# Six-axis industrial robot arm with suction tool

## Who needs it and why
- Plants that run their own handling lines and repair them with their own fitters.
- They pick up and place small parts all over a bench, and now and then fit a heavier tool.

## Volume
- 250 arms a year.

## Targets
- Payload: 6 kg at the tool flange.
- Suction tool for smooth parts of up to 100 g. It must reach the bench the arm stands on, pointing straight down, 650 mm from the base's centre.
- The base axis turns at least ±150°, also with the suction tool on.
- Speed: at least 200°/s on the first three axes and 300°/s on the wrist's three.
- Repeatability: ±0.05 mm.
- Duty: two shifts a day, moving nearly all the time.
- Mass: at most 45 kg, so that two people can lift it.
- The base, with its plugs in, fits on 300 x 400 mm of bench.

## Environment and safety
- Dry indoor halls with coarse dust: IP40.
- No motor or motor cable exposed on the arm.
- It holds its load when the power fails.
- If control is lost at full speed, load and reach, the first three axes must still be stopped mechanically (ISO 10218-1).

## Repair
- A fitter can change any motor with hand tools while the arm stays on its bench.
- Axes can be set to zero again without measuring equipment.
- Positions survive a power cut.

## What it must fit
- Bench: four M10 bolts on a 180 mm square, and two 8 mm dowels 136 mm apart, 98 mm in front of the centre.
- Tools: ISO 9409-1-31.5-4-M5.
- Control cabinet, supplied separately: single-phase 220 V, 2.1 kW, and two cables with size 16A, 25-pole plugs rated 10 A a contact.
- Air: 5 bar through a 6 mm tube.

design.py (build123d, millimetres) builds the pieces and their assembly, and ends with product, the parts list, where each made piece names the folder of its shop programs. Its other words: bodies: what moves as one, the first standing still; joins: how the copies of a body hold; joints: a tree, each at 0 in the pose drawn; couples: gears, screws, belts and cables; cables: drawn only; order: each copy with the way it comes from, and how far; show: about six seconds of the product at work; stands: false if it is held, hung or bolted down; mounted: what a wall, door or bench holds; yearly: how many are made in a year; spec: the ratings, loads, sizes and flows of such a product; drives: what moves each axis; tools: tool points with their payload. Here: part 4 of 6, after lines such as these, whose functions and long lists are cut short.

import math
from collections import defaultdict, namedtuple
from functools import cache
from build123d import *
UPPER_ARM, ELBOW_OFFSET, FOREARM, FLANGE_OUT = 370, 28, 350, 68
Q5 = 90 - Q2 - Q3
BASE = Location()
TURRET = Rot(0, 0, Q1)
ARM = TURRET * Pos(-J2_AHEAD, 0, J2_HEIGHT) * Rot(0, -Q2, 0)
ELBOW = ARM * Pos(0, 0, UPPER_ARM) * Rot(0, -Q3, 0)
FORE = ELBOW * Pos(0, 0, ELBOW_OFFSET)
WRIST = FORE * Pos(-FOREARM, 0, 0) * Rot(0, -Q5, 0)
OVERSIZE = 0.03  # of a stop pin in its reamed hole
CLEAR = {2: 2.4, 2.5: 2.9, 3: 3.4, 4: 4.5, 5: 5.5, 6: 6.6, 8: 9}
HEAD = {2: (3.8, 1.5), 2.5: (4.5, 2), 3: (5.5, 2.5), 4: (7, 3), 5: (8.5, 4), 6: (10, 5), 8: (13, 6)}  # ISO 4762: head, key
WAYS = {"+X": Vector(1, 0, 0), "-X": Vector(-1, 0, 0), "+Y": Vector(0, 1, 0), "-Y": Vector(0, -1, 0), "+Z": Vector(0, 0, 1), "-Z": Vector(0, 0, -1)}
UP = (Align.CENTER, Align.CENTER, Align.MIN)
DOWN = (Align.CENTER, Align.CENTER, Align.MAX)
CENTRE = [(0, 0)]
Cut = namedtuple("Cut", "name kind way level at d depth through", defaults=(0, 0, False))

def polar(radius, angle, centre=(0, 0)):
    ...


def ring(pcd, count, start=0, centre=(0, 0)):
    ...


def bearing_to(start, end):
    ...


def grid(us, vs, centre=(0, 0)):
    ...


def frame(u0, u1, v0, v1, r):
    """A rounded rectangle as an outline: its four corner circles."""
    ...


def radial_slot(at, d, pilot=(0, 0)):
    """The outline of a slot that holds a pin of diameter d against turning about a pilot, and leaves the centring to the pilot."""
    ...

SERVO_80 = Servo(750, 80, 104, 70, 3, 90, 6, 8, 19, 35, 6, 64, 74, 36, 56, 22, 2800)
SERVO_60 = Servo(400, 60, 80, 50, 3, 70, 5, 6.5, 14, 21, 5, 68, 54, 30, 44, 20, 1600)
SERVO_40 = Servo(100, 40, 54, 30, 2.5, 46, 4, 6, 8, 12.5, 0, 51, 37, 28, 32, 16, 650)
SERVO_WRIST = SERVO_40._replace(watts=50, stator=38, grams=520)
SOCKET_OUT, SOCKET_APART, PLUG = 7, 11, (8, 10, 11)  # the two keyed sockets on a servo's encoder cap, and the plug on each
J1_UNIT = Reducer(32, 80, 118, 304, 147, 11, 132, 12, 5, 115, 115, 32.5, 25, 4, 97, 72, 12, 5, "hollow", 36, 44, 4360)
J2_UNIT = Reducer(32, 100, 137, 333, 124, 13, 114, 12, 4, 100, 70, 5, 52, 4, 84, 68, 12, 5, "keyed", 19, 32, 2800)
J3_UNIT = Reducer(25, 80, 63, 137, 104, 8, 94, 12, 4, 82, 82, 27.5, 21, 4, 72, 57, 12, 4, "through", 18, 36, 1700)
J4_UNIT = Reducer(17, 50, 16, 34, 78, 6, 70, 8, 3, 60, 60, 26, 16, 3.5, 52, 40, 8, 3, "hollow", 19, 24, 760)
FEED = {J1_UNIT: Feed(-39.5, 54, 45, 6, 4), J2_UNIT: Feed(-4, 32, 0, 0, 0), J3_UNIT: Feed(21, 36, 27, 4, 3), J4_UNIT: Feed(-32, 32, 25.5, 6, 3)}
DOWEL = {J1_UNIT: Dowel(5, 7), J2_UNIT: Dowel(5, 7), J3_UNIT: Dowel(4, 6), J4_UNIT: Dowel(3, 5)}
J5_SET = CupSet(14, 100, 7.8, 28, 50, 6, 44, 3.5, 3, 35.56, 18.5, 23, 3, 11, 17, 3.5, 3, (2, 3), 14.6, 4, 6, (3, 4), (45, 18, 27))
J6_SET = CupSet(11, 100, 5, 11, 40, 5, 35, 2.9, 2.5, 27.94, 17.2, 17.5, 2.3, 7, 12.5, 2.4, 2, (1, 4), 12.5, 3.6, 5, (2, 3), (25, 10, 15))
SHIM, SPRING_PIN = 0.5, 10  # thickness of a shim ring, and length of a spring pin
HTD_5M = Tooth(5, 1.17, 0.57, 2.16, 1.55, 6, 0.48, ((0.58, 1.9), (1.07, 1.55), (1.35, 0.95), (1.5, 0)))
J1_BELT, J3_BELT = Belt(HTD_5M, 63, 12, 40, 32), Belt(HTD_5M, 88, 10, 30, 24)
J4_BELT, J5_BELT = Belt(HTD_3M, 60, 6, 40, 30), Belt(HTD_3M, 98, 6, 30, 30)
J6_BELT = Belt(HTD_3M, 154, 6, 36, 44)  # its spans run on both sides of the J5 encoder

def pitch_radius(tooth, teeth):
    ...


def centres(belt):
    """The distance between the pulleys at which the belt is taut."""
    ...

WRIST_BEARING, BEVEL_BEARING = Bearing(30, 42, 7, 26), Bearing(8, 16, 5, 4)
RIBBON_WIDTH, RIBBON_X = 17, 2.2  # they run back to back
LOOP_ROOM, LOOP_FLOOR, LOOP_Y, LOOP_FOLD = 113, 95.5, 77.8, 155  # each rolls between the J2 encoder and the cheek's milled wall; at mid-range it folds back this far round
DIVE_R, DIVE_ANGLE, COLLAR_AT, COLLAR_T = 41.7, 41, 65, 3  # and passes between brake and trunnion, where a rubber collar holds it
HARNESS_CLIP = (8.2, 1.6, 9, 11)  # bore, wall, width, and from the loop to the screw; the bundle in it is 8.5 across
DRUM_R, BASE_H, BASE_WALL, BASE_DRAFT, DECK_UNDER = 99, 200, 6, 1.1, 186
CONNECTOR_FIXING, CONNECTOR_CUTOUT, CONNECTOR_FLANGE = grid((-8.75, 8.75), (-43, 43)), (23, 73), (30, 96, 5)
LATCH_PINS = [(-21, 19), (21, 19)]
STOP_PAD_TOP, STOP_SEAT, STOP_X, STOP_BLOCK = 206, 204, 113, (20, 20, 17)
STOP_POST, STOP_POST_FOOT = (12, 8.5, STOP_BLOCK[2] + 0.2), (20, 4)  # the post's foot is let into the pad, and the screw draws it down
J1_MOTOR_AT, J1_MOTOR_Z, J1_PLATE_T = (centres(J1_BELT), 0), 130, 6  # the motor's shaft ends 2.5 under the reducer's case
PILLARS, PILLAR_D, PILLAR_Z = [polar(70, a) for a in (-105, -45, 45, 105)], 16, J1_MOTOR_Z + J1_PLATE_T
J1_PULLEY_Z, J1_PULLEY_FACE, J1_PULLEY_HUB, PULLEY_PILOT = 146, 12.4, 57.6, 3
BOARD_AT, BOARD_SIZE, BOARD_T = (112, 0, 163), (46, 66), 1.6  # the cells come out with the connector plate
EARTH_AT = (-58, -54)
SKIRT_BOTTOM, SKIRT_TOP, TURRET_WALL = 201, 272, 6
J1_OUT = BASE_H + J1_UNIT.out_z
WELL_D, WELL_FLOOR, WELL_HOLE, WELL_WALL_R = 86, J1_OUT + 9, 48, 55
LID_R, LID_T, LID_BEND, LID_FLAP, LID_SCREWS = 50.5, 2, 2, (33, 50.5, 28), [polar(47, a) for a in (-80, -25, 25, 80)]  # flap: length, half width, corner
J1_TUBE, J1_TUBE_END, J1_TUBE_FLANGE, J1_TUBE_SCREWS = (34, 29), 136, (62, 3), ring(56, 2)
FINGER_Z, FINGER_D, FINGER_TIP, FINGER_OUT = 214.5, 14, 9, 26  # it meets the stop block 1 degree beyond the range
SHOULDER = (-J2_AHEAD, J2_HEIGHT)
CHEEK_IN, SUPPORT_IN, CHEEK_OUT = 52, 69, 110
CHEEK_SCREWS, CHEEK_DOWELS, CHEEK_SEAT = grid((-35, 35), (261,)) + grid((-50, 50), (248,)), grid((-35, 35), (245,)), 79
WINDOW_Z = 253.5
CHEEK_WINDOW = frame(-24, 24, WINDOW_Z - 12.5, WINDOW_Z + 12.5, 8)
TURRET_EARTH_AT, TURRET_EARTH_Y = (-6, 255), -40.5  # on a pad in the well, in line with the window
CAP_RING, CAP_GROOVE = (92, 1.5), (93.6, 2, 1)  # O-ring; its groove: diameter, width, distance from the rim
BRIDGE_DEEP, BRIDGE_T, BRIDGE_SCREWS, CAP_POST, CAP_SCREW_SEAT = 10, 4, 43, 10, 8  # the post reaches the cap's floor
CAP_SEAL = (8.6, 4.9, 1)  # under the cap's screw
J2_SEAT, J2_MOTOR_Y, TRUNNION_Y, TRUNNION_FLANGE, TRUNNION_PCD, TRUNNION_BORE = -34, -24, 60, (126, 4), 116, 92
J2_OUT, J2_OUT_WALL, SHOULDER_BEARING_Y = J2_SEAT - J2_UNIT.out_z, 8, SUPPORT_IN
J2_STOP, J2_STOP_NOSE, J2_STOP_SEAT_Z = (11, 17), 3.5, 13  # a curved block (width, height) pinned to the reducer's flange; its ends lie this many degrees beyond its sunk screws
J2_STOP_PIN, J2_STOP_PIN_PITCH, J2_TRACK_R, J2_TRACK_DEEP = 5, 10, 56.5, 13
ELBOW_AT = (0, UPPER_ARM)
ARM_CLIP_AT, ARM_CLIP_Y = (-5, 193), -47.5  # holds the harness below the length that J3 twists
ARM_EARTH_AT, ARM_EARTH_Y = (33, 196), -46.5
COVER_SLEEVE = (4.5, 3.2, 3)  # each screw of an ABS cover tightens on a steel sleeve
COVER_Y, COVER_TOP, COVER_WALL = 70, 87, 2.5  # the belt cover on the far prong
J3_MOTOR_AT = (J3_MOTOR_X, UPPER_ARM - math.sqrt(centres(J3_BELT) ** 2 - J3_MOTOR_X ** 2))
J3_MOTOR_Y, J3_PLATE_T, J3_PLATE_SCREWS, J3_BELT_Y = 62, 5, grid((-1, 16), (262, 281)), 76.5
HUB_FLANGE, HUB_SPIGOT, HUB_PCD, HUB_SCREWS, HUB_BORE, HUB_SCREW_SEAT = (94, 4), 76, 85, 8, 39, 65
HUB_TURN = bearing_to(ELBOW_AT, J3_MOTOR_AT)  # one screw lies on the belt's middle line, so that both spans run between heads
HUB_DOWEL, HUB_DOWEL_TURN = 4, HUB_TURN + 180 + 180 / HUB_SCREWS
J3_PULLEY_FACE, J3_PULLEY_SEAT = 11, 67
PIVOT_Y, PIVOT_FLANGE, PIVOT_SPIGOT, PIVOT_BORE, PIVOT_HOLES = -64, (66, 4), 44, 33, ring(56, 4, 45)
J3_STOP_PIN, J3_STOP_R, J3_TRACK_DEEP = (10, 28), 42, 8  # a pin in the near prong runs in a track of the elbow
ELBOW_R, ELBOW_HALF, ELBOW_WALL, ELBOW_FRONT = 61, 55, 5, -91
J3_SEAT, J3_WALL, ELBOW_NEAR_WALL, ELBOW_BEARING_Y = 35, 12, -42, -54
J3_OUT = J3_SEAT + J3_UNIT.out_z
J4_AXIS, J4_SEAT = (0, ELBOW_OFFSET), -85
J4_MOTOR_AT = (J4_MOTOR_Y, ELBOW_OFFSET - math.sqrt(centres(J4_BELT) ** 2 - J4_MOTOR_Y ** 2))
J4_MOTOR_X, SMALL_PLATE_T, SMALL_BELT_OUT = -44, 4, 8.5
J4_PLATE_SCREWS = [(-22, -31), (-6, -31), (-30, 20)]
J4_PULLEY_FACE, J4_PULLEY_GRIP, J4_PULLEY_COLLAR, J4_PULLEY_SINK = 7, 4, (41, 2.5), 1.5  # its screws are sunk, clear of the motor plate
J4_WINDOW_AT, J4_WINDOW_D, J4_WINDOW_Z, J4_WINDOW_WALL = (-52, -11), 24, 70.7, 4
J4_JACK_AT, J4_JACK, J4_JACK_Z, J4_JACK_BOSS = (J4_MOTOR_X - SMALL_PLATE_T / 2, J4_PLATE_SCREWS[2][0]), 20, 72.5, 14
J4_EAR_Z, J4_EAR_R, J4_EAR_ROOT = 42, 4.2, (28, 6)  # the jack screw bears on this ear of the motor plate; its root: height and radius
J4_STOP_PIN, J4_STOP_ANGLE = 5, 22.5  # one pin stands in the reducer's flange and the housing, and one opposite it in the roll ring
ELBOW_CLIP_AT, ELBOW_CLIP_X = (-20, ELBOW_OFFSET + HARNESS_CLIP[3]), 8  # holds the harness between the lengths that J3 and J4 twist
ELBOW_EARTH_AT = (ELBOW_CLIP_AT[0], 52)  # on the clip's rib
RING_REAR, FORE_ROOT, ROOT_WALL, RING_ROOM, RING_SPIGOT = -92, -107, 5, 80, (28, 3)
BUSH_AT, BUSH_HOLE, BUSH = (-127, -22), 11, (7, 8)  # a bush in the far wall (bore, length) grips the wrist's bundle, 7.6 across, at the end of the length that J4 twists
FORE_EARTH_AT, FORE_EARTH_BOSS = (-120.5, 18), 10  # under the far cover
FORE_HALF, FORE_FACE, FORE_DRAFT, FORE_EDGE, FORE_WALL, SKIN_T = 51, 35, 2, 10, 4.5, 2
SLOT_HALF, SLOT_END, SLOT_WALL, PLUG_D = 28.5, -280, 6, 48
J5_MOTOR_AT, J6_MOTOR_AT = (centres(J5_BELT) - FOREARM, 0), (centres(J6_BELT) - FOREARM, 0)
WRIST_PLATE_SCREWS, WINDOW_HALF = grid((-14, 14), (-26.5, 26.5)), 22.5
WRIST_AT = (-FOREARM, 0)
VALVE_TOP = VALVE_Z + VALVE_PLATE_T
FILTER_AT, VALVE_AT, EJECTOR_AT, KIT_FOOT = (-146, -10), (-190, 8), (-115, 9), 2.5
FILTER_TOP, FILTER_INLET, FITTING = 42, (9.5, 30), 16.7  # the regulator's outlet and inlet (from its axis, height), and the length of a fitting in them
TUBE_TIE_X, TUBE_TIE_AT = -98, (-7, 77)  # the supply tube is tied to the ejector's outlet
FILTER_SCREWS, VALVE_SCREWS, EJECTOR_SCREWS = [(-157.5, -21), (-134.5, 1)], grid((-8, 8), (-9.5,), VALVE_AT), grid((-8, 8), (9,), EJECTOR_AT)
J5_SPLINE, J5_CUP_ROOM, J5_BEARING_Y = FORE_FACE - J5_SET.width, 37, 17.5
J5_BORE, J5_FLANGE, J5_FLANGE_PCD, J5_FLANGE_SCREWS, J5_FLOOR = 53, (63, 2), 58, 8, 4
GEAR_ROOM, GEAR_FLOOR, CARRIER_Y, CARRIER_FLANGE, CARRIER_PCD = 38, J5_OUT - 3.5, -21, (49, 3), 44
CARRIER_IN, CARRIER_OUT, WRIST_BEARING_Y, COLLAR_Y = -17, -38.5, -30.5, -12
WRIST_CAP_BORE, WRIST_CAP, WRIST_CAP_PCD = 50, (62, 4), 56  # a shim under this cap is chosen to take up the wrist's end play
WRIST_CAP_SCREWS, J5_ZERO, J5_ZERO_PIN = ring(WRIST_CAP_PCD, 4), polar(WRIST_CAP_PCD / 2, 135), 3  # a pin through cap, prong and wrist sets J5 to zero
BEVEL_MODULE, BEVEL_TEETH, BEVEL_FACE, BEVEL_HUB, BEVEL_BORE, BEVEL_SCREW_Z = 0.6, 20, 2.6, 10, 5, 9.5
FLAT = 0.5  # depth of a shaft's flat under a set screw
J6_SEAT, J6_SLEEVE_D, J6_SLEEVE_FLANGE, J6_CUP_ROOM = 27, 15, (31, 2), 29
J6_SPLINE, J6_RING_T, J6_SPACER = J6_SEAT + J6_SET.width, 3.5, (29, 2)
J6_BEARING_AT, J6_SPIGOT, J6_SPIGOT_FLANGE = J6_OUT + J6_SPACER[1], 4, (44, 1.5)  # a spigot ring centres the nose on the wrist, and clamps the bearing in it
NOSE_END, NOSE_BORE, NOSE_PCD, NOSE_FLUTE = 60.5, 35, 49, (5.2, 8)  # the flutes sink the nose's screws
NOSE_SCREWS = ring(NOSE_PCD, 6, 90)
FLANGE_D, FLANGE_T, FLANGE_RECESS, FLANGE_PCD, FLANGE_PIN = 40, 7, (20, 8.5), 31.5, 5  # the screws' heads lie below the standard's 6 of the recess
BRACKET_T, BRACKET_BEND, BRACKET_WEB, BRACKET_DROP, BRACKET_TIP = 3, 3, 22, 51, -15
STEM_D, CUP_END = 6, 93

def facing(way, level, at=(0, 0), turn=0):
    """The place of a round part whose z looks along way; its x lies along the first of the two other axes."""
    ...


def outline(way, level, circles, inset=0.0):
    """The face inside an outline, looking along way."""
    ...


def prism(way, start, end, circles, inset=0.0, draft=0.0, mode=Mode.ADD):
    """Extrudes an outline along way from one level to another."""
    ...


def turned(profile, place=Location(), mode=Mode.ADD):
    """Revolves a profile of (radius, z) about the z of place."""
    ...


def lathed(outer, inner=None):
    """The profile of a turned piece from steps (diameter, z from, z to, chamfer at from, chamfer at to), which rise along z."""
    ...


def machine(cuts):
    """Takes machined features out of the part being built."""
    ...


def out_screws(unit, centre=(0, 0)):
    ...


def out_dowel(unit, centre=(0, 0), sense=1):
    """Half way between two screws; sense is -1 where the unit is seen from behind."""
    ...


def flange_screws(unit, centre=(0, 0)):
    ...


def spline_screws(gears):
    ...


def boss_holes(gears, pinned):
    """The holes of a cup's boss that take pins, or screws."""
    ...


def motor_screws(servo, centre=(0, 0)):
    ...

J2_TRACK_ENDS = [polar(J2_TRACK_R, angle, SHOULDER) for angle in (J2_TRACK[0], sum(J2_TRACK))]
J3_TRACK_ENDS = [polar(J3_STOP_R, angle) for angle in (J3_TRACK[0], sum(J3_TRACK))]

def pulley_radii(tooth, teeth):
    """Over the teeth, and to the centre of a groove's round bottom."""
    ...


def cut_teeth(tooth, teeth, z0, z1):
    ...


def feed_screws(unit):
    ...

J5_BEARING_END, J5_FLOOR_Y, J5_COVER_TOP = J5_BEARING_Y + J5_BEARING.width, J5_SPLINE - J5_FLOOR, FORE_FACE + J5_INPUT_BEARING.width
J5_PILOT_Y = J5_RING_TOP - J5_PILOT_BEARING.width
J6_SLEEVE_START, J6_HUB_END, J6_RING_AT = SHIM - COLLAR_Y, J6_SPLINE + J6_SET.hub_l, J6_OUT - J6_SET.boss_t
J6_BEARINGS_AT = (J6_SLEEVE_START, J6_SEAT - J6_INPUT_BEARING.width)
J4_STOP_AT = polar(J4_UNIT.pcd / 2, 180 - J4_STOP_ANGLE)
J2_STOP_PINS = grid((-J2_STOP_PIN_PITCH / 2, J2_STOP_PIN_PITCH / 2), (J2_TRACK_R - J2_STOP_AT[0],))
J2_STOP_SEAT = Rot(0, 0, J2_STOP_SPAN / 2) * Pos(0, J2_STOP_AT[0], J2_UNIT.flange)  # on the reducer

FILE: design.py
def tube_tie():
    inside = [(EJECTOR_AT[1], VALVE_TOP + 7, 4.02), (*TUBE_TIE_AT, 3.8)]
    with BuildPart() as tie:
        prism("+X", TUBE_TIE_X - 1.25, TUBE_TIE_X + 1.25, inside, -1)
        prism("+X", TUBE_TIE_X - 2, TUBE_TIE_X + 2, frame(TUBE_TIE_AT[0] - 2, TUBE_TIE_AT[0] + 2, TUBE_TIE_AT[1] + 4, TUBE_TIE_AT[1] + 8, 0.8))
        prism("+X", TUBE_TIE_X - 2, TUBE_TIE_X + 2, inside, mode=Mode.SUBTRACT)
    return tie.part


def harness_clamp():
    """A split rubber block in the turret's window; it grips the two ribbons."""
    with BuildPart() as clamp:
        prism("+Y", 58, 68, CHEEK_WINDOW, -1)
        prism("+Y", 58, 68, frame(-3.3, 3.8, WINDOW_Z - RIBBON_WIDTH / 2, WINDOW_Z + RIBBON_WIDTH / 2, 1.2), mode=Mode.SUBTRACT)
    return clamp.part


def harness_clip():
    """A rubber-lined P-clip; its loop lies along y."""
    bore, wall, width, reach = HARNESS_CLIP
    loop = (-reach, bore / 2 + wall)
    with BuildPart() as clip:
        prism("+Z", 0, wall, frame(-reach, width / 2, -width / 2, width / 2, 1))
        prism("+Y", -width / 2, width / 2, [(*loop, bore / 2 + wall - 0.1)])
        prism("+Y", -width / 2, width / 2, [(*loop, bore / 2 - 0.1)], mode=Mode.SUBTRACT)
        Hole(CLEAR[4] / 2)
    return clip.part


def clamp_bush():
    """Split rubber; pressing it into its hole closes its bore to 6.3."""
    bore, length = BUSH
    with BuildPart() as bush:
        turned(lathed([(BUSH_HOLE + 0.4, -length, 0, 0.8), (BUSH_HOLE + 3, 0, 1)], [(bore, -length, 1, 1, 1)]))
    return bush.part


def grommet():
    with BuildPart() as bush:
        turned(lathed([(7, -18.5, -16.5, 0.8), (6.3, -16.5, 0), (8, 0, 1.5)], [(2, -18.5, 1.5)]))
    return bush.part


def blanking_plug(d, wall):
    with BuildPart() as plug:
        turned(lathed([(d + 1.2, -wall - 2.5, -wall - 0.8, 1), (d + 0.3, -wall - 0.8, 0), (d + 5, 0, 1.5)], [(d - 4, -wall - 2.5, 0), (0, 0, 1.5)]))
    return plug.part


# A servo's origin is the middle of its flange's face; the shaft points up, and the sockets along x.
@cache
def servo_stator(servo):
    with BuildPart() as stator:
        Box(servo.square, servo.square, servo.stator, align=DOWN)
        Cylinder(servo.corner / 2, servo.stator, align=DOWN, mode=Mode.INTERSECT)
        Cylinder(servo.pilot / 2 - 0.01, servo.pilot_h, align=UP)
        relief = HEAD[servo.screw][0] / 2 + 0.4
        extrude([outline("-Z", -servo.flange, [(*at, relief), (1.4 * at[0], 1.4 * at[1], 2 * relief)]) for at in motor_screws(servo)], amount=servo.stator, mode=Mode.SUBTRACT)
        with Locations(*motor_screws(servo)):
            Hole(CLEAR[servo.screw] / 2)
        turned(lathed([(servo.shaft + 0.1, -servo.stator, 5 - servo.stator), (servo.square / 2 + 1, 5 - servo.stator, -servo.flange - 2), (servo.shaft + 0.1, -servo.flange - 2, servo.pilot_h)]), mode=Mode.SUBTRACT)
    return stator.part


@cache
def servo_rotor(servo):
    rear = servo.stator + servo.brake
    with BuildPart() as rotor:
        turned(lathed([(servo.shaft / 2, -rear - 4, -rear + 1), (servo.shaft, -rear + 1, 5.5 - servo.stator), (servo.square / 2, 5.5 - servo.stator, -servo.flange - 2.5), (servo.shaft, -servo.flange - 2.5, servo.shaft_l, 0, 0.3)]))
        if servo.key:
            with BuildSketch(Plane.YZ.offset(servo.shaft / 2 - 2)):
                with Locations((0, 0.58 * servo.shaft_l)):
                    SlotOverall(0.7 * servo.shaft_l, servo.key, rotation=90)
            extrude(amount=2 + 0.4 * servo.key)
        else:
            with Locations((servo.shaft - FLAT, 0, servo.shaft_l)):
                Box(servo.shaft, servo.shaft, 8, align=DOWN, mode=Mode.SUBTRACT)
    return rotor.part


@cache
def servo_brake(servo):
    with BuildPart() as brake:
        turned(lathed([(servo.brake_d, -servo.stator - servo.brake, -servo.stator, 1)], [(servo.shaft + 0.1, -servo.stator - servo.brake, -servo.stator)]))
    return brake.part


def socket_at(servo, side):
    """The mouth of one of the two sockets: for power and brake, and for the encoder."""
    return Vector(servo.encoder_d / 2 + SOCKET_OUT, side * SOCKET_APART / 2, -servo.stator - servo.brake - servo.encoder / 2)


@cache
def servo_encoder(servo):  # the plugs of its two cables are drawn in one with their sockets
    front = -servo.stator - servo.brake
    with BuildPart() as cap:
        turned(lathed([(servo.encoder_d, front - servo.encoder, front, 1.5)]))
        with Locations(*[socket_at(servo, side) for side in (1, -1)]):
            Box(SOCKET_OUT + 5, 9, 10, align=(Align.MAX, Align.CENTER, Align.CENTER))
            Box(*PLUG, align=(Align.MIN, Align.CENTER, Align.CENTER))
        with Locations((0, 0, front)):
            Hole(servo.shaft / 4 + 0.5, 5)
    return cap.part


def cup(unit):
    """The flexspline's radius, the floor of its room, and the underside of the output."""
    radius = round(1.27 * unit.size)
    return radius, 3 - unit.depth if unit.spigot > 2 * radius else 2, unit.out_z - 1.7 * unit.out_screw - 2.5


def out_threads(unit):
    return Cut("Output threads", "tap", "+Z", unit.out_z, out_screws(unit), unit.out_screw, 1.7 * unit.out_screw + 0.9, True)


def feed_threads(unit):
    feed = FEED[unit]
    return Cut("Input threads", "tap", "+Z" if feed.end > 0 else "-Z", feed.end, feed_screws(unit), feed.screw, 6.5, True)


def reducer_housing(unit):
    radius, floor, under = cup(unit)
    top = unit.out_z - unit.stand
    steps = [(unit.spigot - 0.01, -unit.depth, 0, 0.6)] * bool(unit.depth) + [(unit.od - 0.01, 0, unit.flange, 0.3)] + [(unit.body - 0.01, unit.flange, top, 0, 0.6)] * (top > unit.flange)
    with BuildPart() as housing:
        turned(lathed(steps, [(unit.shaft + 0.1, -unit.depth, floor), (2 * radius + 0.4, floor, under + 0.2), (unit.out_d + 0.1, under + 0.2, top)]))
        machine([Cut("Flange holes", "drill", "+Z", unit.flange, flange_screws(unit), CLEAR[unit.screw], unit.flange)])
        if unit is J2_UNIT:
            with Locations(*[J2_STOP_SEAT * Pos(*at) for at in J2_STOP_PINS]):
                Hole(J2_STOP_PIN / 2, J2_STOP_PIN * 2)
        if unit is J4_UNIT:
            machine([Cut("Stop pin slot", "pocket", "+Z", unit.flange, radial_slot(polar(unit.pcd / 2, J4_STOP_ANGLE), J4_STOP_PIN + OVERSIZE), 0, unit.flange)])
    return housing.part


def reducer_output(unit):
    radius, floor, under = cup(unit)
    bore = unit.shaft + 0.1 if unit.feed in ("hollow", "through") else 0
    with BuildPart() as output:
        turned(lathed([(2 * radius, floor + 0.3, under), (unit.out_d - 0.02, under, unit.out_z, 0, 0.3)], [(2 * radius - 1.6, floor + 0.3, under - 1), (bore, under - 1, unit.out_z)]))
        machine([out_threads(unit), Cut("Dowel hole", "ream", "+Z", unit.out_z, out_dowel(unit), *DOWEL[unit])])
    return output.part


def reducer_input(unit):
    radius, floor, under = cup(unit)
    feed, cam = FEED[unit], (2 * radius - 1.8, floor + 0.8, floor + 0.8 + min(0.35 * radius, under - floor - 2.5))
    steps = {"hollow": [(feed.d - 0.02, feed.end, -unit.depth - 0.4, 0.3), (unit.shaft, -unit.depth - 0.4, cam[1]), cam, (unit.shaft, cam[2], unit.out_z - 0.5)],
             "keyed": [(unit.shaft, feed.end, cam[1]), cam, (unit.shaft, cam[2], under - 1.3)],
             "through": [(unit.shaft, -unit.depth, cam[1]), cam, (unit.shaft, cam[2], feed.end)]}[unit.feed]
    with BuildPart() as generator:
        turned(lathed(steps, [(unit.bore, steps[0][1], steps[-1][2], 1 * (unit.feed == "keyed"))]))
        if feed.count:
            machine([feed_threads(unit)])
        if unit.feed == "keyed":
            Box(unit.bore / 2 + 0.4 * SERVO_80.key + 0.3, SERVO_80.key + 0.02, 60, align=(Align.MIN, Align.CENTER, Align.CENTER), mode=Mode.SUBTRACT)
    return generator.part


def circular_spline(gears):  # the fine teeth of a cup set are drawn as smooth faces
    with BuildPart() as spline:
        turned(lathed([(gears.od - 0.01, 0, gears.width, 0.3, 0.3)], [(gears.pitch_d + 0.1, 0, gears.width)]))
        with Locations(*spline_screws(gears)):
            Hole(gears.hole / 2)
    return spline.part


def flexspline(gears):
    r, wall, low, boss = gears.pitch_d / 2 - 0.1, 0.5, -gears.deep, gears.boss / 2
    with BuildPart() as cup_:
        turned([(gears.bore / 2, low), (boss, low), (boss, low + 0.2), (r - 1.5, low + 0.2), (r, low + 1.7), (r, gears.width), (r - wall, gears.width), (r - wall, low + 1.9),
                (r - 1.7, low + 0.2 + wall), (boss, low + 0.2 + wall), (boss, low + gears.boss_t), (gears.bore / 2, low + gears.boss_t)])
        with PolarLocations(gears.boss_pcd / 2, 6, 30):
            Hole(gears.boss_hole / 2)
    return cup_.part


def wave_generator(gears):  # its ellipse and its thin bearing are drawn as one disc
    with BuildPart() as plug:
        turned(lathed([(gears.hub, -gears.hub_l, 0), (gears.pitch_d - 1.35, 0, gears.width - SHIM, 0.3)], [(gears.shaft, -gears.hub_l, gears.width - SHIM)]))
        with Locations(*hub_screws(gears)):
            Cylinder(gears.set_screw[0] / 2, gears.hub / 2, align=UP, mode=Mode.SUBTRACT)
    return plug.part


def hub_screws(gears):
    """The two set screws of a wave generator, from its axis outward; the first bears on the shaft's flat."""
    return [facing(way, 0, (0, -gears.hub_l / 2)) for way in ("+X", "+Y")]


def pulley_screw(servo):
    """Thread, length and the tip's radius of the set screw in a motor pulley."""
    return (4, 6, servo.shaft / 2 + 0.4 * servo.key) if servo.key else (3, 6, servo.shaft / 2 - FLAT)


@cache
def motor_pulley(belt, servo, teeth=None):
    """Flanged, with no hub; the middle of its teeth lies at z = 0, and its set screw along x. J4's has no flange on its outer end."""
    tooth, teeth, width = belt.tooth, teeth or belt.driver, belt.width + (3 if belt.tooth is HTD_5M else 2)
    tip, rim, bare = pulley_radii(tooth, teeth)[0], 1 if tooth is HTD_5M else 0.6, belt is J4_BELT
    steps = [(2 * tip, rim - width / 2, width / 2, 0, rim)] if bare else [(2 * tip, rim - width / 2, width / 2 - rim), (2 * tip + 4, width / 2 - rim, width / 2)]
    with BuildPart() as pulley:
        turned(lathed([(2 * tip + 4, -width / 2, rim - width / 2)] + steps, [(servo.shaft, -width / 2, width / 2)]))
        cut_teeth(tooth, teeth, rim - width / 2, steps[0][2])
        if servo.key:
            Box(pulley_screw(servo)[2] + 0.3, servo.key + 0.02, width, align=(Align.MIN, Align.CENTER, Align.CENTER), mode=Mode.SUBTRACT)
        Cylinder(pulley_screw(servo)[0] / 2, tip + 1, rotation=(0, 90, 0), align=UP, mode=Mode.SUBTRACT)
    return pulley.part


def timing_belt(belt):
    """In place: the driven pulley stands at the origin, the motor's on x."""
    tooth, apart = belt.tooth, centres(belt)
    big, small = pitch_radius(tooth, belt.driven), pitch_radius(tooth, belt.driver)
    lean = math.asin((big - small) / apart)
    first, run = big * (math.pi / 2 + lean), apart * math.cos(lean)

    def along(s, out):  # s from the far side of the driven pulley, over the top to the far side of the motor's
        if s < 0:
            x, y = along(-s, out)
            return x, -y
        if s < first:
            return polar(big + out, 180 - math.degrees(s / big))
        if s < first + run:
            return (big + out) * math.sin(lean) + (s - first) * math.cos(lean), (big + out) * math.cos(lean) - (s - first) * math.sin(lean)
        return polar(small + out, 90 - math.degrees(lean + (s - first - run) / small), (apart, 0))

    shape = [(-u, h) for u, h in tooth.half[::-1]] + list(tooth.half)
    inside = [along((k - belt.teeth // 2) * tooth.pitch + u, 0.03 - tooth.land - h) for k in range(belt.teeth) for u, h in shape]
    with BuildPart() as loop:
        back = outline("+Z", -belt.width / 2, [(0, 0, big + tooth.back), (apart, 0, small + tooth.back)])
        extrude(Face(back.outer_wire(), [Wire.make_polygon([(x, y, -belt.width / 2) for x, y in inside])]), amount=belt.width, dir=(0, 0, 1))
    return loop.part


@cache
def bevel_gear():
    """A mitre gear; the apex of its cones is the origin, a tooth and the set screw lie along x."""
    pitch, m = BEVEL_MODULE * BEVEL_TEETH / 2, BEVEL_MODULE
    toe = 1 - BEVEL_FACE / (pitch * math.sqrt(2))
    flank = [(-1.3, 0.86), (-0.6, 0.86), (0, 0.72), (0.5, 0.53), (1, 0.27)]  # height and half thickness, in modules

    def heel(high, half):
        r = pitch + high * m / math.sqrt(2)
        return Vector(r * math.cos(half * m / r), r * math.sin(half * m / r), pitch - high * m / math.sqrt(2))

    corners = [heel(h, w) for h, w in flank] + [heel(h, -w) for h, w in flank[::-1]]
    corners = [c * (2 * pitch / (c.X + c.Z)) for c in corners]
    root = heel(-1.2, 0)
    with BuildPart() as tooth:
        loft([Face(Wire.make_polygon([c * size for c in corners])) for size in (toe, 1)], ruled=True)
    with BuildPart() as gear:
        turned([(BEVEL_BORE / 2, toe * root.Z), (toe * root.X, toe * root.Z), (root.X, root.Z), (BEVEL_HUB / 2, root.Z + root.X - BEVEL_HUB / 2), (BEVEL_HUB / 2, -COLLAR_Y), (BEVEL_BORE / 2, -COLLAR_Y)])
        with PolarLocations(0, BEVEL_TEETH):
            add(tooth.part)
        with Locations((0, 0, BEVEL_SCREW_Z)):
            Cylinder(1.5, BEVEL_HUB, rotation=(0, 90, 0), align=UP, mode=Mode.SUBTRACT)
    return gear.part


def bulkhead_socket():
    """Size 16A housing with its insert; z = 0 lies on the plate."""
    wide, long, thick = CONNECTOR_FLANGE
    with BuildPart() as socket:
        prism("+Z", 0, thick, frame(-wide / 2, wide / 2, -long / 2, long / 2, 3))
        prism("+Z", thick, 26, frame(-wide / 2 + 1, wide / 2 - 1, -39, 39, 3))
        prism("-Z", 0, -9, frame(-11, 11, -36, 36, 2))
        for at in LATCH_PINS:
            prism("+X", -17, 17, [(*at, 2)])
        prism("-Z", 26, 14, frame(-10, 10, -34, 34, 2), mode=Mode.SUBTRACT)
        with Locations(*CONNECTOR_FIXING):
            Hole(CLEAR[3] / 2)
    return socket.part


def hood():
    """The cabinet cable's plug, with the lever that latches it."""
    with BuildPart() as plug:
        prism("+Z", 26, 78, frame(-14, 14, -39, 39, 4), draft=2)
        prism("-Z", 26, 15, frame(-9.95, 9.95, -33.95, 33.95, 2))
        prism("+Z", 27, 37, frame(-16, 16, -30, 30, 3))
        for way, side in (("+X", 1), ("-X", -1)):
            for y, z in LATCH_PINS:
                prism(way, 14.2 * side, 16 * side, [(y, z, 5), (y, 31, 4)])
                prism(way, 14.2 * side, 16 * side, [(y, z, 2.02)], mode=Mode.SUBTRACT)
        turned(lathed([(24, 78, 84), (20, 84, 98, 0, 2)]))
    return plug.part


def foot(points):
    """The lugs of a part on the valve plate."""
    prism("+Z", 0, KIT_FOOT, [(*at, 3.6) for at in points])
    with Locations(*points):
        Hole(CLEAR[3] / 2)


def push_in(way, level, at, length=9):
    turned(lathed([(8, -1, length - 2), (6.4, length - 2, length - 1), (8.4, length - 1, length)], [(2.5, -1, length)]), facing(way, level, at))


FILTER_PORTS = [Cut("Outlet", "tap", "+Z", FILTER_TOP, [FILTER_AT], 5, 6), Cut("Inlet", "tap", "+X", FILTER_AT[0] + FILTER_INLET[0], [(FILTER_AT[1], FILTER_INLET[1])], 5, 6)]

def filter_regulator():
    with BuildPart() as unit:
        turned(lathed([(26, 0, 13, 0, 1), (22, 13, FILTER_TOP - 4), (24, FILTER_TOP - 4, FILTER_TOP, 0, 1)]), Pos(*FILTER_AT))
        foot(FILTER_SCREWS)
        machine([FILTER_PORTS[1]._replace(kind="face", d=13), *FILTER_PORTS, *[port._replace(kind="drill", d=2.5, depth=14) for port in FILTER_PORTS]])
    return unit.part


def push_in_fitting(tube):  # its release collar is drawn in one with it
    with BuildPart() as fitting:
        with BuildSketch():
            RegularPolygon(5, 6, major_radius=False)
        extrude(amount=4)
        turned(lathed([(5, -4, 0, 0.5), (9.8, 0, FITTING - 2.2, 0, 0.5), (tube + 2, FITTING - 2.2, FITTING - 1), (tube + 4.5, FITTING - 1, FITTING)]))
        turned(lathed([(2.5, -4, FITTING - 15), (tube + 0.1, FITTING - 15, FITTING)]), mode=Mode.SUBTRACT)
    return fitting.part


def solenoid_valve():
    x, y = VALVE_AT
    with BuildPart() as unit:
        prism("+Z", 0, 11, frame(x - 14, x + 17, y - 6, y + 6, 1.5))
        foot(VALVE_SCREWS)
        push_in("-X", x - 14, (y, 5.5))
        push_in("+Z", 11, (x - 4, y))
    return unit.part


def ejector():
    x, y = EJECTOR_AT
    with BuildPart() as unit:
        prism("+Z", 0, 14, frame(x - 13, x + 13, y - 6, y + 6, 1.5))
        foot(EJECTOR_SCREWS)
        push_in("+X", x + 13, (y, 7))
        push_in("+Z", 14, (x - 6, y))
        turned(lathed([(7, -1, 2, 0, 0.5)], [(0, -1, 1), (4, 1, 2)]), facing("-Y", y - 6, (x - 7, 7)))  # its exhaust
    return unit.part


def tube_clip():
    with BuildPart() as clip:
        Cylinder(6, 2.5, align=UP)
        prism("+Y", -5, 5, [(-11, 7, 4.6)])
        prism("+Y", -4, 4, [(-8.5, 5, 1.3), (-5.2, 1.5, 1.2)])
        prism("+Y", -5, 5, [(-11, 7, 3.1)], mode=Mode.SUBTRACT)
        Hole(CLEAR[4] / 2)
    return clip.part


STEM_TOP, STEM_THREAD, STEM_END = 14 - BRACKET_DROP, (8 - BRACKET_DROP, -6 - BRACKET_DROP), 20 - CUP_END


def suction_stem():  # its plunger and spring are drawn as one rigid piece
    coils = [(5.6 - k % 2 * 1.6, STEM_END + 5 + k, STEM_END + 6 + k) for k in range(STEM_THREAD[1] - STEM_END - 5)]
    with BuildPart() as stem:
        turned(lathed([(8, STEM_END, STEM_END + 5), *coils, (STEM_D, STEM_THREAD[1], STEM_THREAD[0]), (3.1, STEM_THREAD[0], STEM_TOP, 0, 0.4)], [(5, STEM_END, STEM_END + 4.5), (2, STEM_END + 4.5, STEM_TOP)]))
    return stem.part


def suction_cup():
    with BuildPart() as cup_:
        turned([(6.5, -CUP_END), (7.5, -CUP_END), (4.5, 4 - CUP_END), (7, 7 - CUP_END), (4.5, 10 - CUP_END), (6, 12 - CUP_END), (6, STEM_END), (2.7, STEM_END), (2.7, STEM_END + 4), (1, STEM_END + 4),
                (1, 12 - CUP_END), (3.3, 10 - CUP_END), (5.5, 7 - CUP_END), (3.3, 4 - CUP_END)])
    return cup_.part


# ================================================================ where each copy goes, in the order of assembly
PLACES, PLACE_OF, BODIES, JOINS = defaultdict(list), {}, defaultdict(list), []
SERVO_PARTS, REDUCER_PARTS = ("stator", "brake", "encoder", "rotor"), ("housing", "output", "wave generator")


def heading(place, way="+Z"):
    return list((place * Pos(WAYS[way])).position - place.position)


def fit(piece, body, *places):
    """Notes copies of a piece on the body that carries them, and gives their names."""
    names = [f"{piece}-{len(PLACES[piece]) + k + 1}" for k in range(len(places))]
    PLACES[piece] += places
    PLACE_OF.update(zip(names, places))
    BODIES[body] += names
    return names


def put(copies, way="+Z", travel=40):
    """A step; the way it comes from is in the first copy's own frame."""
    return {"put": copies, "from": heading(PLACE_OF[copies[0]], way), "travel": travel}


def pressed(copies, into, way="+Z", travel=30):
    JOINS.extend([copy, into, "press"] for copy in copies)
    return put(copies, way, travel)


def bonded(copies, into, way="+Z"):
    JOINS.extend([copy, into, "glue"] for copy in copies)
    return put(copies, way)


def bench(name, steps, place, way, travel):
    """Builds a group on the bench, then puts it in."""
    return [{"group": name, "steps": [{"put": steps[0]}] + steps[1:]}, {"put": ["@" + name], "from": heading(place, way), "travel": travel}]


def screws(size, body, link, way, level, points, head="Cap"):
    return put(fit(f"{head} screw {size}", body, *[link * facing(way, level, at) for at in points]), travel=int(size.split("x")[1]) + 8)


def pins(size, body, link, way, level, points, into, kind="Dowel"):
    return pressed(fit(f"{kind} {size}", body, *[link * facing(way, level, at) for at in points]), into)


def servo_unit(servo, axis, body, place, turn=0):
    name = f"Servo {servo.watts} W"
    return [copy for part in SERVO_PARTS[:3] for copy in fit(f"{name} {part}", body, place)] + fit(f"{name} rotor", f"{axis} rotor", place * Rot(0, 0, turn))


def reducer_unit(axis, bodies, places):
    return [copy for part, body, place in zip(REDUCER_PARTS, bodies, places) for copy in fit(f"{axis} reducer {part}", body, place)]


def bearing_unit(name, outer, inner, place):
    return fit(f"{name} outer ring", outer, place) + fit(f"{name} inner ring", inner, place)


def generator(axis, gears, place, way):
    """A wave generator on its shaft, and its two set screws."""
    (d, length), tips = gears.set_screw, (gears.shaft / 2 - FLAT, gears.shaft / 2)
    return [put(fit(f"{axis} reducer wave generator", f"{axis} input", place), way),
            *[put(fit(f"Set screw M{d}x{length}", f"{axis} input", place * seat * Pos(0, 0, tip + length)), travel=30) for seat, tip in zip(hub_screws(gears), tips)]]


def locked_pulley(name, body, servo, place, way="+Z"):
    """A bought pulley on its shaft, and its set screw."""
    d, length, tip = pulley_screw(servo)
    return [put(fit(name, body, place), way), put(fit(f"Set screw M{d}x{length}", body, place * facing("+X", tip + length)), travel=30)]


def belt_motor(axis, body, servo, belt, pulley, plate, face, lay, out):
    """A motor on its plate, with its pulley; lay is the belt's place, and out the height of the belt above the motor's face."""
    toward = Vector(heading(face.inverse() * lay, "+X"))
    turn = math.degrees(math.atan2(toward.Y, toward.X)) + belt.teeth % 2 * 180 / belt.driver
    return [plate, put(servo_unit(servo, axis, body, face, turn), "-Z"),
            screws({4: "M4x10", 5: "M5x12", 6: "M6x14"}[servo.screw], body, face, "-Z", -servo.flange, motor_screws(servo)),
            *locked_pulley(pulley, f"{axis} rotor", servo, face * Pos(0, 0, out) * Rot(0, 0, turn))]


def wound(axis, body, lay):  # an endless belt is slipped over its pulleys while the motor plate is slack
    return {"put": fit(f"{axis} belt", body, lay), "in_place": "wound"}


def earthed(body, seat, travel=20):
    """A ring terminal under a screw of its own."""
    return [put(fit("Earth lug", body, seat), travel=travel), screws("M5x8", body, seat, "+Z", 1, CENTRE)]


def sleeved_cover(name, body, link, way, face, points, size, travel=40, extras=None):
    """An ABS cover with its sleeves pressed in, and its screws."""
    cover = fit(name, body, link)
    sleeves = pressed(fit("Cover sleeve", body, *[link * facing(way, face, at) for at in points]), cover[0])
    seat = face + COVER_SLEEVE[2] * (1 if way[0] == "+" else -1)
    return [*bench(cover[0].lower(), [cover, sleeves, *(extras or [])], link, way, travel), screws(size, body, link, way, seat, points)]


def led_in(copies, seat, *moves):
    """A step in several moves: the way out, in the frame of seat."""
    return {"put": copies, "path": [list((seat * Pos(*move)).position - seat.position) for move in moves]}


def clipped(body, seat, *moves):
    """A P-clip round the harness."""
    return [led_in(fit("Harness clip", body, seat), seat, *moves), screws("M4x8", body, seat, "+Z", HARNESS_CLIP[1], CENTRE)]


def round_cap(name, body, seat):
    """A bridge across the opening carries the post for the cap's one screw."""
    bridge = seat * Pos(0, 0, -BRIDGE_DEEP)
    cap = fit(name, body, seat)
    o_ring_ = fit("Cap O-ring", body, seat * Pos(0, 0, -CAP_GROOVE[2] - CAP_GROOVE[1] / 2))
    return [put(fit("Cap bridge", body, bridge)), screws("M3x8", body, bridge, "+Z", BRIDGE_T, grid((-BRIDGE_SCREWS, BRIDGE_SCREWS), (0,)), "Button"),
            put(fit("Cap post", body, bridge * Pos(0, 0, BRIDGE_T))),
            *bench(cap[0].lower(), [cap, {"put": o_ring_, "in_place": "opened"}], seat, "+Z", 30),
            put(fit("Bonded seal", body, seat * Pos(0, 0, CAP_SCREW_SEAT))),
            screws("M4x10", body, seat, "+Z", CAP_SCREW_SEAT + CAP_SEAL[2], CENTRE, "Button")]


# ---------------------------------------------------------------- base and J1; its motor and belt are reached through the bottom plate, with the base off its bench
J1_SEAT, J1_PULLEY, J1_LAY = Pos(0, 0, BASE_H), Pos(0, 0, J1_PULLEY_Z), Pos(0, 0, J1_PULLEY_Z + J1_PULLEY_FACE / 2)
J1_FACE, BOARD = facing("+Z", J1_MOTOR_Z, J1_MOTOR_AT, 180), Pos(*BOARD_AT)
ORDER = [
    {"put": fit("Base", "base", BASE)},
    *earthed("base", facing("-Z", DECK_UNDER, EARTH_AT), 40),
    *bench("J1 reducer", [reducer_unit("J1", ("base", "turret", "J1 input"), (J1_SEAT, TURRET * J1_SEAT, J1_SEAT)),
                          put(fit("J1 pulley", "J1 input", J1_PULLEY), "-Z"),
                          screws("M4x20", "J1 input", J1_PULLEY, "-Z", 0, feed_screws(J1_UNIT))], BASE, "+Z", 80),
    screws("M5x20", "base", J1_SEAT, "+Z", J1_UNIT.flange, flange_screws(J1_UNIT)),
    *bench("J1 motor", belt_motor("J1", "base", SERVO_80, J1_BELT, "J1 motor pulley", fit("J1 motor plate", "base", Pos(0, 0, J1_MOTOR_Z)), J1_FACE, J1_LAY,
                                  J1_LAY.position.Z - J1_MOTOR_Z) + [wound("J1", "base", J1_LAY)], BASE, "-Z", 180),
    screws("M6x16", "base", BASE, "-Z", J1_MOTOR_Z, PILLARS),
    put(fit("J1 stop post", "base", Pos(STOP_X, 0, STOP_SEAT))),
    put(fit("Stop block", "base", Pos(STOP_X, 0, STOP_SEAT))),
    screws("M8x35", "base", BASE, "+Z", STOP_SEAT + STOP_POST[2], [(STOP_X, 0)]),
    pins("5x14", "turret", TURRET, "+Z", J1_OUT - 7, out_dowel(J1_UNIT), "J1 reducer output-1"),
    *bench("turret", [fit("Turret", "turret", TURRET), pressed(fit("J1 stop finger", "turret", TURRET * facing("-X", -DRUM_R, (0, FINGER_Z))), "Turret-1")], TURRET, "+Z", 50),
    screws("M5x16", "turret", TURRET, "+Z", WELL_FLOOR, out_screws(J1_UNIT)),
    put(fit("J1 cable tube", "turret", TURRET * Pos(0, 0, WELL_FLOOR)), travel=150),
    screws("M3x8", "turret", TURRET, "+Z", WELL_FLOOR + J1_TUBE_FLANGE[1], J1_TUBE_SCREWS),
    *earthed("turret", TURRET * facing("+Y", TURRET_EARTH_Y, TURRET_EARTH_AT)),
    # The harness goes in now, from the open well down the tube and out of the window. Its crimped contacts are pushed into their plugs as each end is reached.
    pressed(fit("Harness clamp", "turret", TURRET), "Turret-1", "+Y"),
    put(fit("Turret lid", "turret", TURRET * Pos(0, 0, SKIRT_TOP))),
    screws("M3x8", "turret", TURRET, "+Z", SKIRT_TOP + LID_T, LID_SCREWS, "Button")]

# ---------------------------------------------------------------- shoulder and upper arm
J2_PLACE, J2_FACE = ARM * facing("-Y", J2_SEAT), ARM * facing("-Y", J2_MOTOR_Y, turn=-90)
J3_LAY = ARM * facing("+Y", J3_BELT_Y, ELBOW_AT, bearing_to(ELBOW_AT, J3_MOTOR_AT))
J3_FACE, ARM_LUG = ARM * facing("+Y", J3_MOTOR_Y, J3_MOTOR_AT, -90), ARM * facing("+Y", ARM_EARTH_Y, ARM_EARTH_AT, -90)
ORDER += [
    bonded(fit("J2 crush sleeve", "turret", *[TURRET * facing("+Y", -CHEEK_IN - J2_TRACK_DEEP, at) for at in J2_TRACK_ENDS]), "Turret-1"),
    *bench("upper arm", [
        fit("Upper arm", "upper arm", ARM),
        put(reducer_unit("J2", ("upper arm", "turret", "J2 rotor"), (J2_PLACE, TURRET * facing("-Y", J2_SEAT, SHOULDER), J2_PLACE))),
        screws("M4x20", "upper arm", J2_PLACE, "+Z", J2_UNIT.flange, flange_screws(J2_UNIT)[2:]),
        pins("5x20", "upper arm", J2_PLACE * J2_STOP_SEAT, "+Z", -2 * J2_STOP_PIN, J2_STOP_PINS, "J2 reducer housing-1", "Stop pin"),
        put(fit("J2 stop", "upper arm", J2_PLACE * J2_STOP_SEAT)),
        screws("M4x35", "upper arm", J2_PLACE, "+Z", J2_UNIT.flange + J2_STOP_SEAT_Z, flange_screws(J2_UNIT)[:2]),
        put(servo_unit(SERVO_80, "J2", "upper arm", J2_FACE, 90), "-Z", 140),
        screws("M6x16", "upper arm", J2_FACE, "-Z", -SERVO_80.flange, motor_screws(SERVO_80)),
        put(fit("Shoulder trunnion", "upper arm", ARM * facing("+Y", TRUNNION_Y)), travel=50),
        screws("M4x12", "upper arm", ARM, "+Y", TRUNNION_Y + TRUNNION_FLANGE[1], ring(TRUNNION_PCD, 6)),
        bonded(fit("Encoder glide tape", "upper arm", ARM * facing("-Y", LOOP_FLOOR, turn=-90)), "Servo 750 W encoder-2", "-Z"),
        pins("5x14", "turret", TURRET, "-Y", J2_OUT + 7, out_dowel(J2_UNIT, SHOULDER), "J2 reducer output-1")], ARM, "+Y", 60),
    screws("M5x16", "turret", TURRET, "-Y", J2_OUT - J2_OUT_WALL, out_screws(J2_UNIT, SHOULDER)),
    pins("6x16", "turret", TURRET, "+Y", SUPPORT_IN - 8, CHEEK_DOWELS, "Turret-1"),
    # The ribbons go through the cheek's channel and the trunnion, and on up the arm; J2 is plugged in, and the loops are laid as the cheek goes on.
    {"put": fit("Harness collar", "upper arm", ARM * facing("-Y", COLLAR_AT + COLLAR_T)), "in_place": "opened"},
    *bench("support cheek", [fit("Support cheek", "turret", TURRET),
                             bonded(fit("Wall glide tape", "turret", TURRET * facing("-Y", LOOP_FLOOR, SHOULDER)), "Support cheek-1"),
                             put(bearing_unit("Shoulder bearing", "turret", "upper arm", ARM * facing("+Y", SHOULDER_BEARING_Y)), "-Z")], TURRET, "+Y", 50),
    screws("M6x20", "turret", TURRET, "+Y", CHEEK_SEAT, CHEEK_SCREWS),
    # Through the empty J3 window the harness is clipped and led up the near prong; the J3 cables are drawn out of it, and plugged in before their motor goes home.
    *clipped("upper arm", ARM * facing("+Y", ARM_CLIP_Y, ARM_CLIP_AT), (0, 0, 3), (22, -24, 15), (0, 0, 125)),
    led_in(fit("Earth lug", "upper arm", ARM_LUG), ARM, (0, 15, 0), (-19, 0, 26), (0, 125, 0)),
    screws("M5x8", "upper arm", ARM_LUG, "+Z", 1, CENTRE),
    *bench("J3 motor", belt_motor("J3", "upper arm", SERVO_60, J3_BELT, "J3 motor pulley", fit("J3 motor plate", "upper arm", ARM * facing("-Y", J3_MOTOR_Y + J3_PLATE_T)), J3_FACE, J3_LAY,
                                  J3_BELT_Y - J3_MOTOR_Y), ARM, "+Y", 140)]

# ---------------------------------------------------------------- elbow and J4
J3_PLACE, J4_PLACE = ELBOW * facing("+Y", J3_SEAT), FORE * facing("-X", J4_SEAT)
J4_LAY = FORE * facing("-X", J4_MOTOR_X - SMALL_BELT_OUT, turn=bearing_to(J4_AXIS, J4_MOTOR_AT))
J3_PULLEY, J4_PULLEY = J3_LAY * Pos(0, 0, J3_OUT - J3_BELT_Y), J4_LAY * Pos(0, 0, -J4_PULLEY_FACE / 2)
J4_FACE, ELBOW_LUG = ELBOW * facing("-X", J4_MOTOR_X, J4_MOTOR_AT, 90), ELBOW * facing("+X", ELBOW_CLIP_X, ELBOW_EARTH_AT, -35)
J4_JACK_TOP = J4_EAR_Z + J4_EAR_R + J4_JACK
ORDER += [
    *bench("J4 reducer", [reducer_unit("J4", ("elbow", "forearm", "J4 input"), (J4_PLACE, J4_PLACE, J4_LAY * Pos(0, 0, J4_MOTOR_X - SMALL_BELT_OUT - J4_SEAT))),
                          put(fit("J4 pulley", "J4 input", J4_PULLEY), "-Z"),
                          screws("M3x8", "J4 input", J4_PULLEY, "-Z", J4_PULLEY_SINK, feed_screws(J4_UNIT), "Button")], FORE, "-X", 70)[:1],
    *bench("J4 motor", belt_motor("J4", "elbow", SERVO_40, J4_BELT, "J4 motor pulley", fit("J4 motor plate", "elbow", ELBOW * facing("+X", J4_MOTOR_X - SMALL_PLATE_T)), J4_FACE, J4_LAY,
                                  SMALL_BELT_OUT), ELBOW, "+X", 120)[:1],
    *bench("elbow", [
        fit("Elbow housing", "elbow", ELBOW),
        put(reducer_unit("J3", ("elbow", "upper arm", "J3 input"), (J3_PLACE, ARM * facing("+Y", J3_SEAT, ELBOW_AT), J3_LAY * Pos(0, 0, J3_SEAT - J3_BELT_Y)))),
        screws("M4x16", "elbow", J3_PLACE, "+Z", J3_UNIT.flange, flange_screws(J3_UNIT)),
        put(bearing_unit("Elbow bearing", "elbow", "upper arm", ELBOW * facing("+Y", ELBOW_BEARING_Y)), "-Z"),
        {"put": ["@J4 reducer"], "from": heading(FORE, "-X"), "travel": 70},
        pins("5x20", "elbow", J4_PLACE, "+Z", -7, [polar(J4_UNIT.pcd / 2, J4_STOP_ANGLE)], "Elbow housing-1", "Stop pin"),
        screws("M3x12", "elbow", J4_PLACE, "+Z", J4_UNIT.flange, flange_screws(J4_UNIT)),
        pins("3x16", "forearm", J4_PLACE, "+Z", J4_UNIT.out_z - DOWEL[J4_UNIT].depth, out_dowel(J4_UNIT), "J4 reducer output-1"),
        bonded(fit("J3 crush sleeve", "elbow", *[ELBOW * facing("-Y", J3_TRACK_DEEP - ELBOW_HALF, at) for at in J3_TRACK_ENDS]), "Elbow housing-1"),
        led_in(fit("J4 belt", "elbow", J4_LAY), ELBOW, (16, 0, 0), (0, -12, -16), (100, 0, 0)),
        {"put": ["@J4 motor"], "from": heading(ELBOW, "+X"), "travel": 120},
        put(fit(f"Set screw M4x{J4_JACK}", "elbow", ELBOW * facing("+Z", J4_JACK_TOP, J4_JACK_AT)), travel=J4_JACK + 8),
        screws("M3x8", "elbow", ELBOW, "+X", J4_MOTOR_X, J4_PLATE_SCREWS),
        pressed(fit("Window plug", "elbow", ELBOW * facing("+Z", J4_WINDOW_Z, J4_WINDOW_AT)), "Elbow housing-1")], ARM, "+Z", 150),
    put(fit("Elbow drive hub", "upper arm", ARM * facing("+Y", COVER_Y - HUB_FLANGE[1], ELBOW_AT))),
    pins("4x16", "upper arm", ARM, "+Y", J3_OUT - DOWEL[J3_UNIT].depth, out_dowel(J3_UNIT, ELBOW_AT, -1), "J3 reducer output-1"),
    pins("4x10", "upper arm", ARM, "+Y", COVER_Y - 10, [polar(HUB_PCD / 2, HUB_DOWEL_TURN, ELBOW_AT)], "Upper arm-1"),
    screws("M4x16", "upper arm", ARM, "+Y", HUB_SCREW_SEAT, out_screws(J3_UNIT, ELBOW_AT)),
    screws("M4x12", "upper arm", ARM, "+Y", COVER_Y, ring(HUB_PCD, HUB_SCREWS, HUB_TURN, ELBOW_AT)),
    put(fit("Elbow trunnion", "upper arm", ARM * facing("-Y", PIVOT_Y, ELBOW_AT)), travel=50),
    screws("M4x10", "upper arm", ARM * Pos(0, 0, UPPER_ARM), "-Y", PIVOT_Y - PIVOT_FLANGE[1], PIVOT_HOLES),
    pins("{}x{}".format(*J3_STOP_PIN), "upper arm", ARM, "-Y", J3_TRACK_DEEP - ELBOW_HALF - 1, [(0, UPPER_ARM + J3_STOP_R)], "Upper arm-1", "Stop pin"),
    put(fit("J3 pulley", "J3 input", J3_PULLEY)),
    screws("M3x16", "J3 input", J3_PULLEY, "+Z", J3_PULLEY_SEAT - J3_OUT, feed_screws(J3_UNIT)),
    wound("J3", "upper arm", J3_LAY),
    screws("M5x12", "upper arm", ARM, "+Y", J3_MOTOR_Y + J3_PLATE_T, J3_PLATE_SCREWS),
    # Through the open cap and hatch the harness is led into the elbow, clipped, plugged in at J4 and fed through the J4 reducer.
    *clipped("elbow", ELBOW * facing("+X", ELBOW_CLIP_X, ELBOW_CLIP_AT, 90), (0, 0, 12), (6, 0, 0), (0, 0, 45)),
    *earthed("elbow", ELBOW_LUG, 60)]

# ---------------------------------------------------------------- forearm and wrist
WRIST_BELT_Y = FORE_FACE + SMALL_BELT_OUT
J5_AXIS, J5_OUTPUT, BEVEL = FORE * facing("+Y", 0, WRIST_AT), WRIST * facing("+Y", 0), FORE * facing("-Y", 0, WRIST_AT)
J5_LAY, J6_LAY = FORE * facing("+Y", WRIST_BELT_Y, WRIST_AT), FORE * facing("-Y", -WRIST_BELT_Y, WRIST_AT)
J5_FACE, J6_FACE = FORE * facing("+Y", FORE_FACE, J5_MOTOR_AT), FORE * facing("-Y", -FORE_FACE, J6_MOTOR_AT)
J6_GEAR = WRIST * facing("-X", 0, turn=180 / BEVEL_TEETH - Q5)
J6_AXIS, J6_OUTPUT = WRIST * facing("-X", 0), WRIST * facing("-X", 0, turn=90)
J5_GEARS, J6_GEARS, FLANGE = Pos(0, 0, J5_SPLINE), Pos(0, 0, J6_SPLINE) * Rot(180, 0, 0), J6_OUTPUT * Pos(0, 0, FLANGE_OUT - FLANGE_T)
FORE_LUG = FORE * facing("+Y", FORE_FACE, FORE_EARTH_AT, -90)
BEVEL_SCREW, J5_DRIVEN = facing("+X", BEVEL_HUB / 2, (0, BEVEL_SCREW_Z)), SERVO_WRIST._replace(shaft=J5_SET.shaft)
ORDER += [
    *bench("roll ring", [fit("Roll ring", "forearm", FORE),
                         put(fit("J4 cable tube", "forearm", FORE * facing("-X", FORE_ROOT - RING_SPIGOT[1])), travel=90),
                         pins("5x12", "forearm", FORE, "+X", FORE_ROOT + 0.5, [J4_STOP_AT], "Roll ring-1", "Stop pin")], FORE, "-X", 80),
    put(fit("Forearm", "forearm", FORE), "-X"),
    screws("M3x16", "forearm", FORE, "-X", FORE_ROOT - ROOT_WALL, out_screws(J4_UNIT)),
    pressed(fit("Blanking plug", "forearm", FORE * facing("-X", SLOT_END)), "Forearm-1"),
    # The wrist's bundle is coiled into the forearm through the J6 window, and led out through the far wall.
    pressed(fit("Clamp bush", "forearm", FORE * facing("+Y", FORE_FACE, BUSH_AT)), "Forearm-1"),
    *earthed("forearm", FORE_LUG),
    *bench("wrist", [fit("Wrist body", "wrist", WRIST), put(bearing_unit("J5 bearing", "wrist", "forearm", J5_AXIS * Pos(0, 0, J5_BEARING_Y)))], WRIST, "-X", 80),
    put(fit("J5 housing", "forearm", J5_AXIS)),
    screws("M2.5x8", "forearm", J5_AXIS, "+Z", FORE_FACE + J5_FLANGE[1], ring(J5_FLANGE_PCD, J5_FLANGE_SCREWS)),
    *bench("J5 cup", [fit("J5 reducer flexspline", "wrist", J5_OUTPUT * J5_GEARS),
                      put(fit("J5 clamp ring", "wrist", J5_OUTPUT)),
                      put(bearing_unit("J5 pilot bearing", "wrist", "J5 input", J5_AXIS * Pos(0, 0, J5_PILOT_Y)))], J5_AXIS, "+Z", 40),
    screws("M3x12", "wrist", J5_OUTPUT, "-Z", GEAR_FLOOR, boss_holes(J5_SET, False)),
    pressed(fit(f"Spring pin {J5_SET.boss_hole}x{SPRING_PIN}", "wrist", *[J5_OUTPUT * Pos(*at, GEAR_FLOOR) for at in boss_holes(J5_SET, True)]), "Wrist body-1", "-Z", 55),
    put(fit("J5 reducer circular spline", "forearm", J5_AXIS * J5_GEARS)),
    *bench("J5 input", [fit("J5 input shaft", "J5 input", J5_AXIS),
                        *generator("J5", J5_SET, J5_AXIS * J5_GEARS, "+Z"),
                        put(fit("J5 shim", "J5 input", J5_AXIS * Pos(0, 0, FORE_FACE - SHIM))),
                        put(bearing_unit("J5 input bearing", "forearm", "J5 input", J5_AXIS * Pos(0, 0, FORE_FACE)))], J5_AXIS, "+Z", 40),
    put(fit("J5 cover", "forearm", J5_AXIS)),
    screws("M3x14", "forearm", J5_AXIS, "+Z", J5_COVER_TOP, spline_screws(J5_SET)),
    put(fit("J5 shim", "J5 input", J5_AXIS * Pos(0, 0, J5_COVER_TOP))),
    *bench("bevel carrier", [
        fit("Bevel carrier", "wrist", WRIST * facing("-Y", CARRIER_Y)),
        put(bearing_unit("Bevel bearing", "wrist", "bevel shaft", BEVEL * Pos(0, 0, -CARRIER_IN)), "-Z"),
        put(bearing_unit("Bevel bearing", "wrist", "bevel shaft", BEVEL * Pos(0, 0, -CARRIER_OUT - BEVEL_BEARING.width))),
        put(fit("Bevel shaft", "bevel shaft", BEVEL), "-Z"),
        put(fit("Mitre gear", "bevel shaft", BEVEL), "-Z"),
        put(fit("Set screw M3x3", "bevel shaft", BEVEL * BEVEL_SCREW))], WRIST, "-Y", 50),
    screws("M2.5x8", "wrist", WRIST, "-Y", CARRIER_Y - CARRIER_FLANGE[1], ring(CARRIER_PCD, 4, 45)),
    put(bearing_unit("Wrist bearing", "forearm", "wrist", BEVEL * Pos(0, 0, -WRIST_BEARING_Y))),
    put(fit("Wrist shim", "forearm", BEVEL * Pos(0, 0, WRIST_BEARING.width - WRIST_BEARING_Y))),
    put(fit("Wrist bearing cap", "forearm", BEVEL * Pos(0, 0, FORE_FACE))),

    screws("M3x10", "forearm", BEVEL, "+Z", FORE_FACE + WRIST_CAP[1], WRIST_CAP_SCREWS),
    put(fit("Shim ring", "bevel shaft", BEVEL * Pos(0, 0, -CARRIER_OUT))),
    *locked_pulley("J6 pulley", "bevel shaft", SERVO_WRIST, J6_LAY),
    *locked_pulley("J5 pulley", "J5 input", J5_DRIVEN, J5_LAY),
    *bench("J6 input", [fit("J6 input shaft", "J6 input", J6_GEAR),
                        *generator("J6", J6_SET, J6_GEAR * J6_GEARS, "+Z"),
                        put(fit("J6 shim", "J6 input", J6_GEAR * Pos(0, 0, J6_SEAT)), "-Z"),
                        put(bearing_unit("J6 input bearing", "wrist", "J6 input", J6_AXIS * Pos(0, 0, J6_BEARINGS_AT[1])), "-Z"),
                        put(fit("J6 input sleeve", "wrist", J6_AXIS), "-Z"),
                        put(bearing_unit("J6 input bearing", "wrist", "J6 input", J6_AXIS * Pos(0, 0, J6_BEARINGS_AT[0])), "-Z"),
                        put(fit("J6 shim", "J6 input", J6_GEAR * Pos(0, 0, -COLLAR_Y)), "-Z"),
                        put(fit("Mitre gear", "J6 input", J6_GEAR), "-Z"),
                        put(fit("Set screw M3x3", "J6 input", J6_GEAR * BEVEL_SCREW))], J6_AXIS, "+Z", 50),
    *bench("J6 cup", [fit("J6 reducer flexspline", "flange", J6_OUTPUT * J6_GEARS), put(fit("J6 clamp ring", "flange", J6_OUTPUT), "-Z")], J6_AXIS, "+Z", 40),
    put(fit("J6 reducer circular spline", "wrist", J6_AXIS * J6_GEARS), "-Z"),
    screws("M2.5x10", "wrist", J6_AXIS, "+Z", J6_SPLINE, spline_screws(J6_SET)),
    put(fit("J6 spacer", "flange", J6_OUTPUT)),
    put(fit("J6 spigot ring", "wrist", J6_AXIS)),
    *bench("tool flange", [fit("Tool flange", "flange", FLANGE),
                           pins("5x8", "flange", FLANGE, "+Z", FLANGE_T + BRACKET_T - 8, [(FLANGE_PCD / 2, 0)], "Tool flange-1")], FLANGE, "+Z", 40)[:1],
    *bench("wrist nose", [fit("Wrist nose", "wrist", J6_AXIS),
                          put(bearing_unit("J6 bearing", "wrist", "flange", J6_AXIS * Pos(0, 0, J6_BEARING_AT)), "-Z"),
                          {"put": ["@tool flange"], "from": heading(FLANGE), "travel": 40}], J6_AXIS, "+Z", 30),
    screws("M2.5x12", "wrist", J6_AXIS, "+Z", NOSE_END - NOSE_FLUTE[1], NOSE_SCREWS),
    screws("M2x16", "flange", FLANGE, "+Z", FLANGE_T - FLANGE_RECESS[1], boss_holes(J6_SET, False)),
    pressed(fit(f"Spring pin {J6_SET.boss_hole}x{SPRING_PIN}", "flange", *[J6_OUTPUT * Pos(*at, J6_RING_AT) for at in boss_holes(J6_SET, True)]), "Tool flange-1")]
# Each wrist motor's plugs stand out through the opposite window, where they are pushed on
for axis, belt, pulley, face, lay in (("J5", J5_BELT, "J5 motor pulley", J5_FACE, J5_LAY), ("J6", J6_BELT, "J6 motor pulley", J6_FACE, J6_LAY)):
    ORDER += [*bench(f"{axis} motor", belt_motor(axis, "forearm", SERVO_WRIST, belt, pulley, fit("Wrist motor plate", "forearm", face), face, lay, SMALL_BELT_OUT), face, "+Z", 100),
              wound(axis, "forearm", lay),
              screws("M3x8", "forearm", face, "+Z", SMALL_PLATE_T, WRIST_PLATE_SCREWS)]
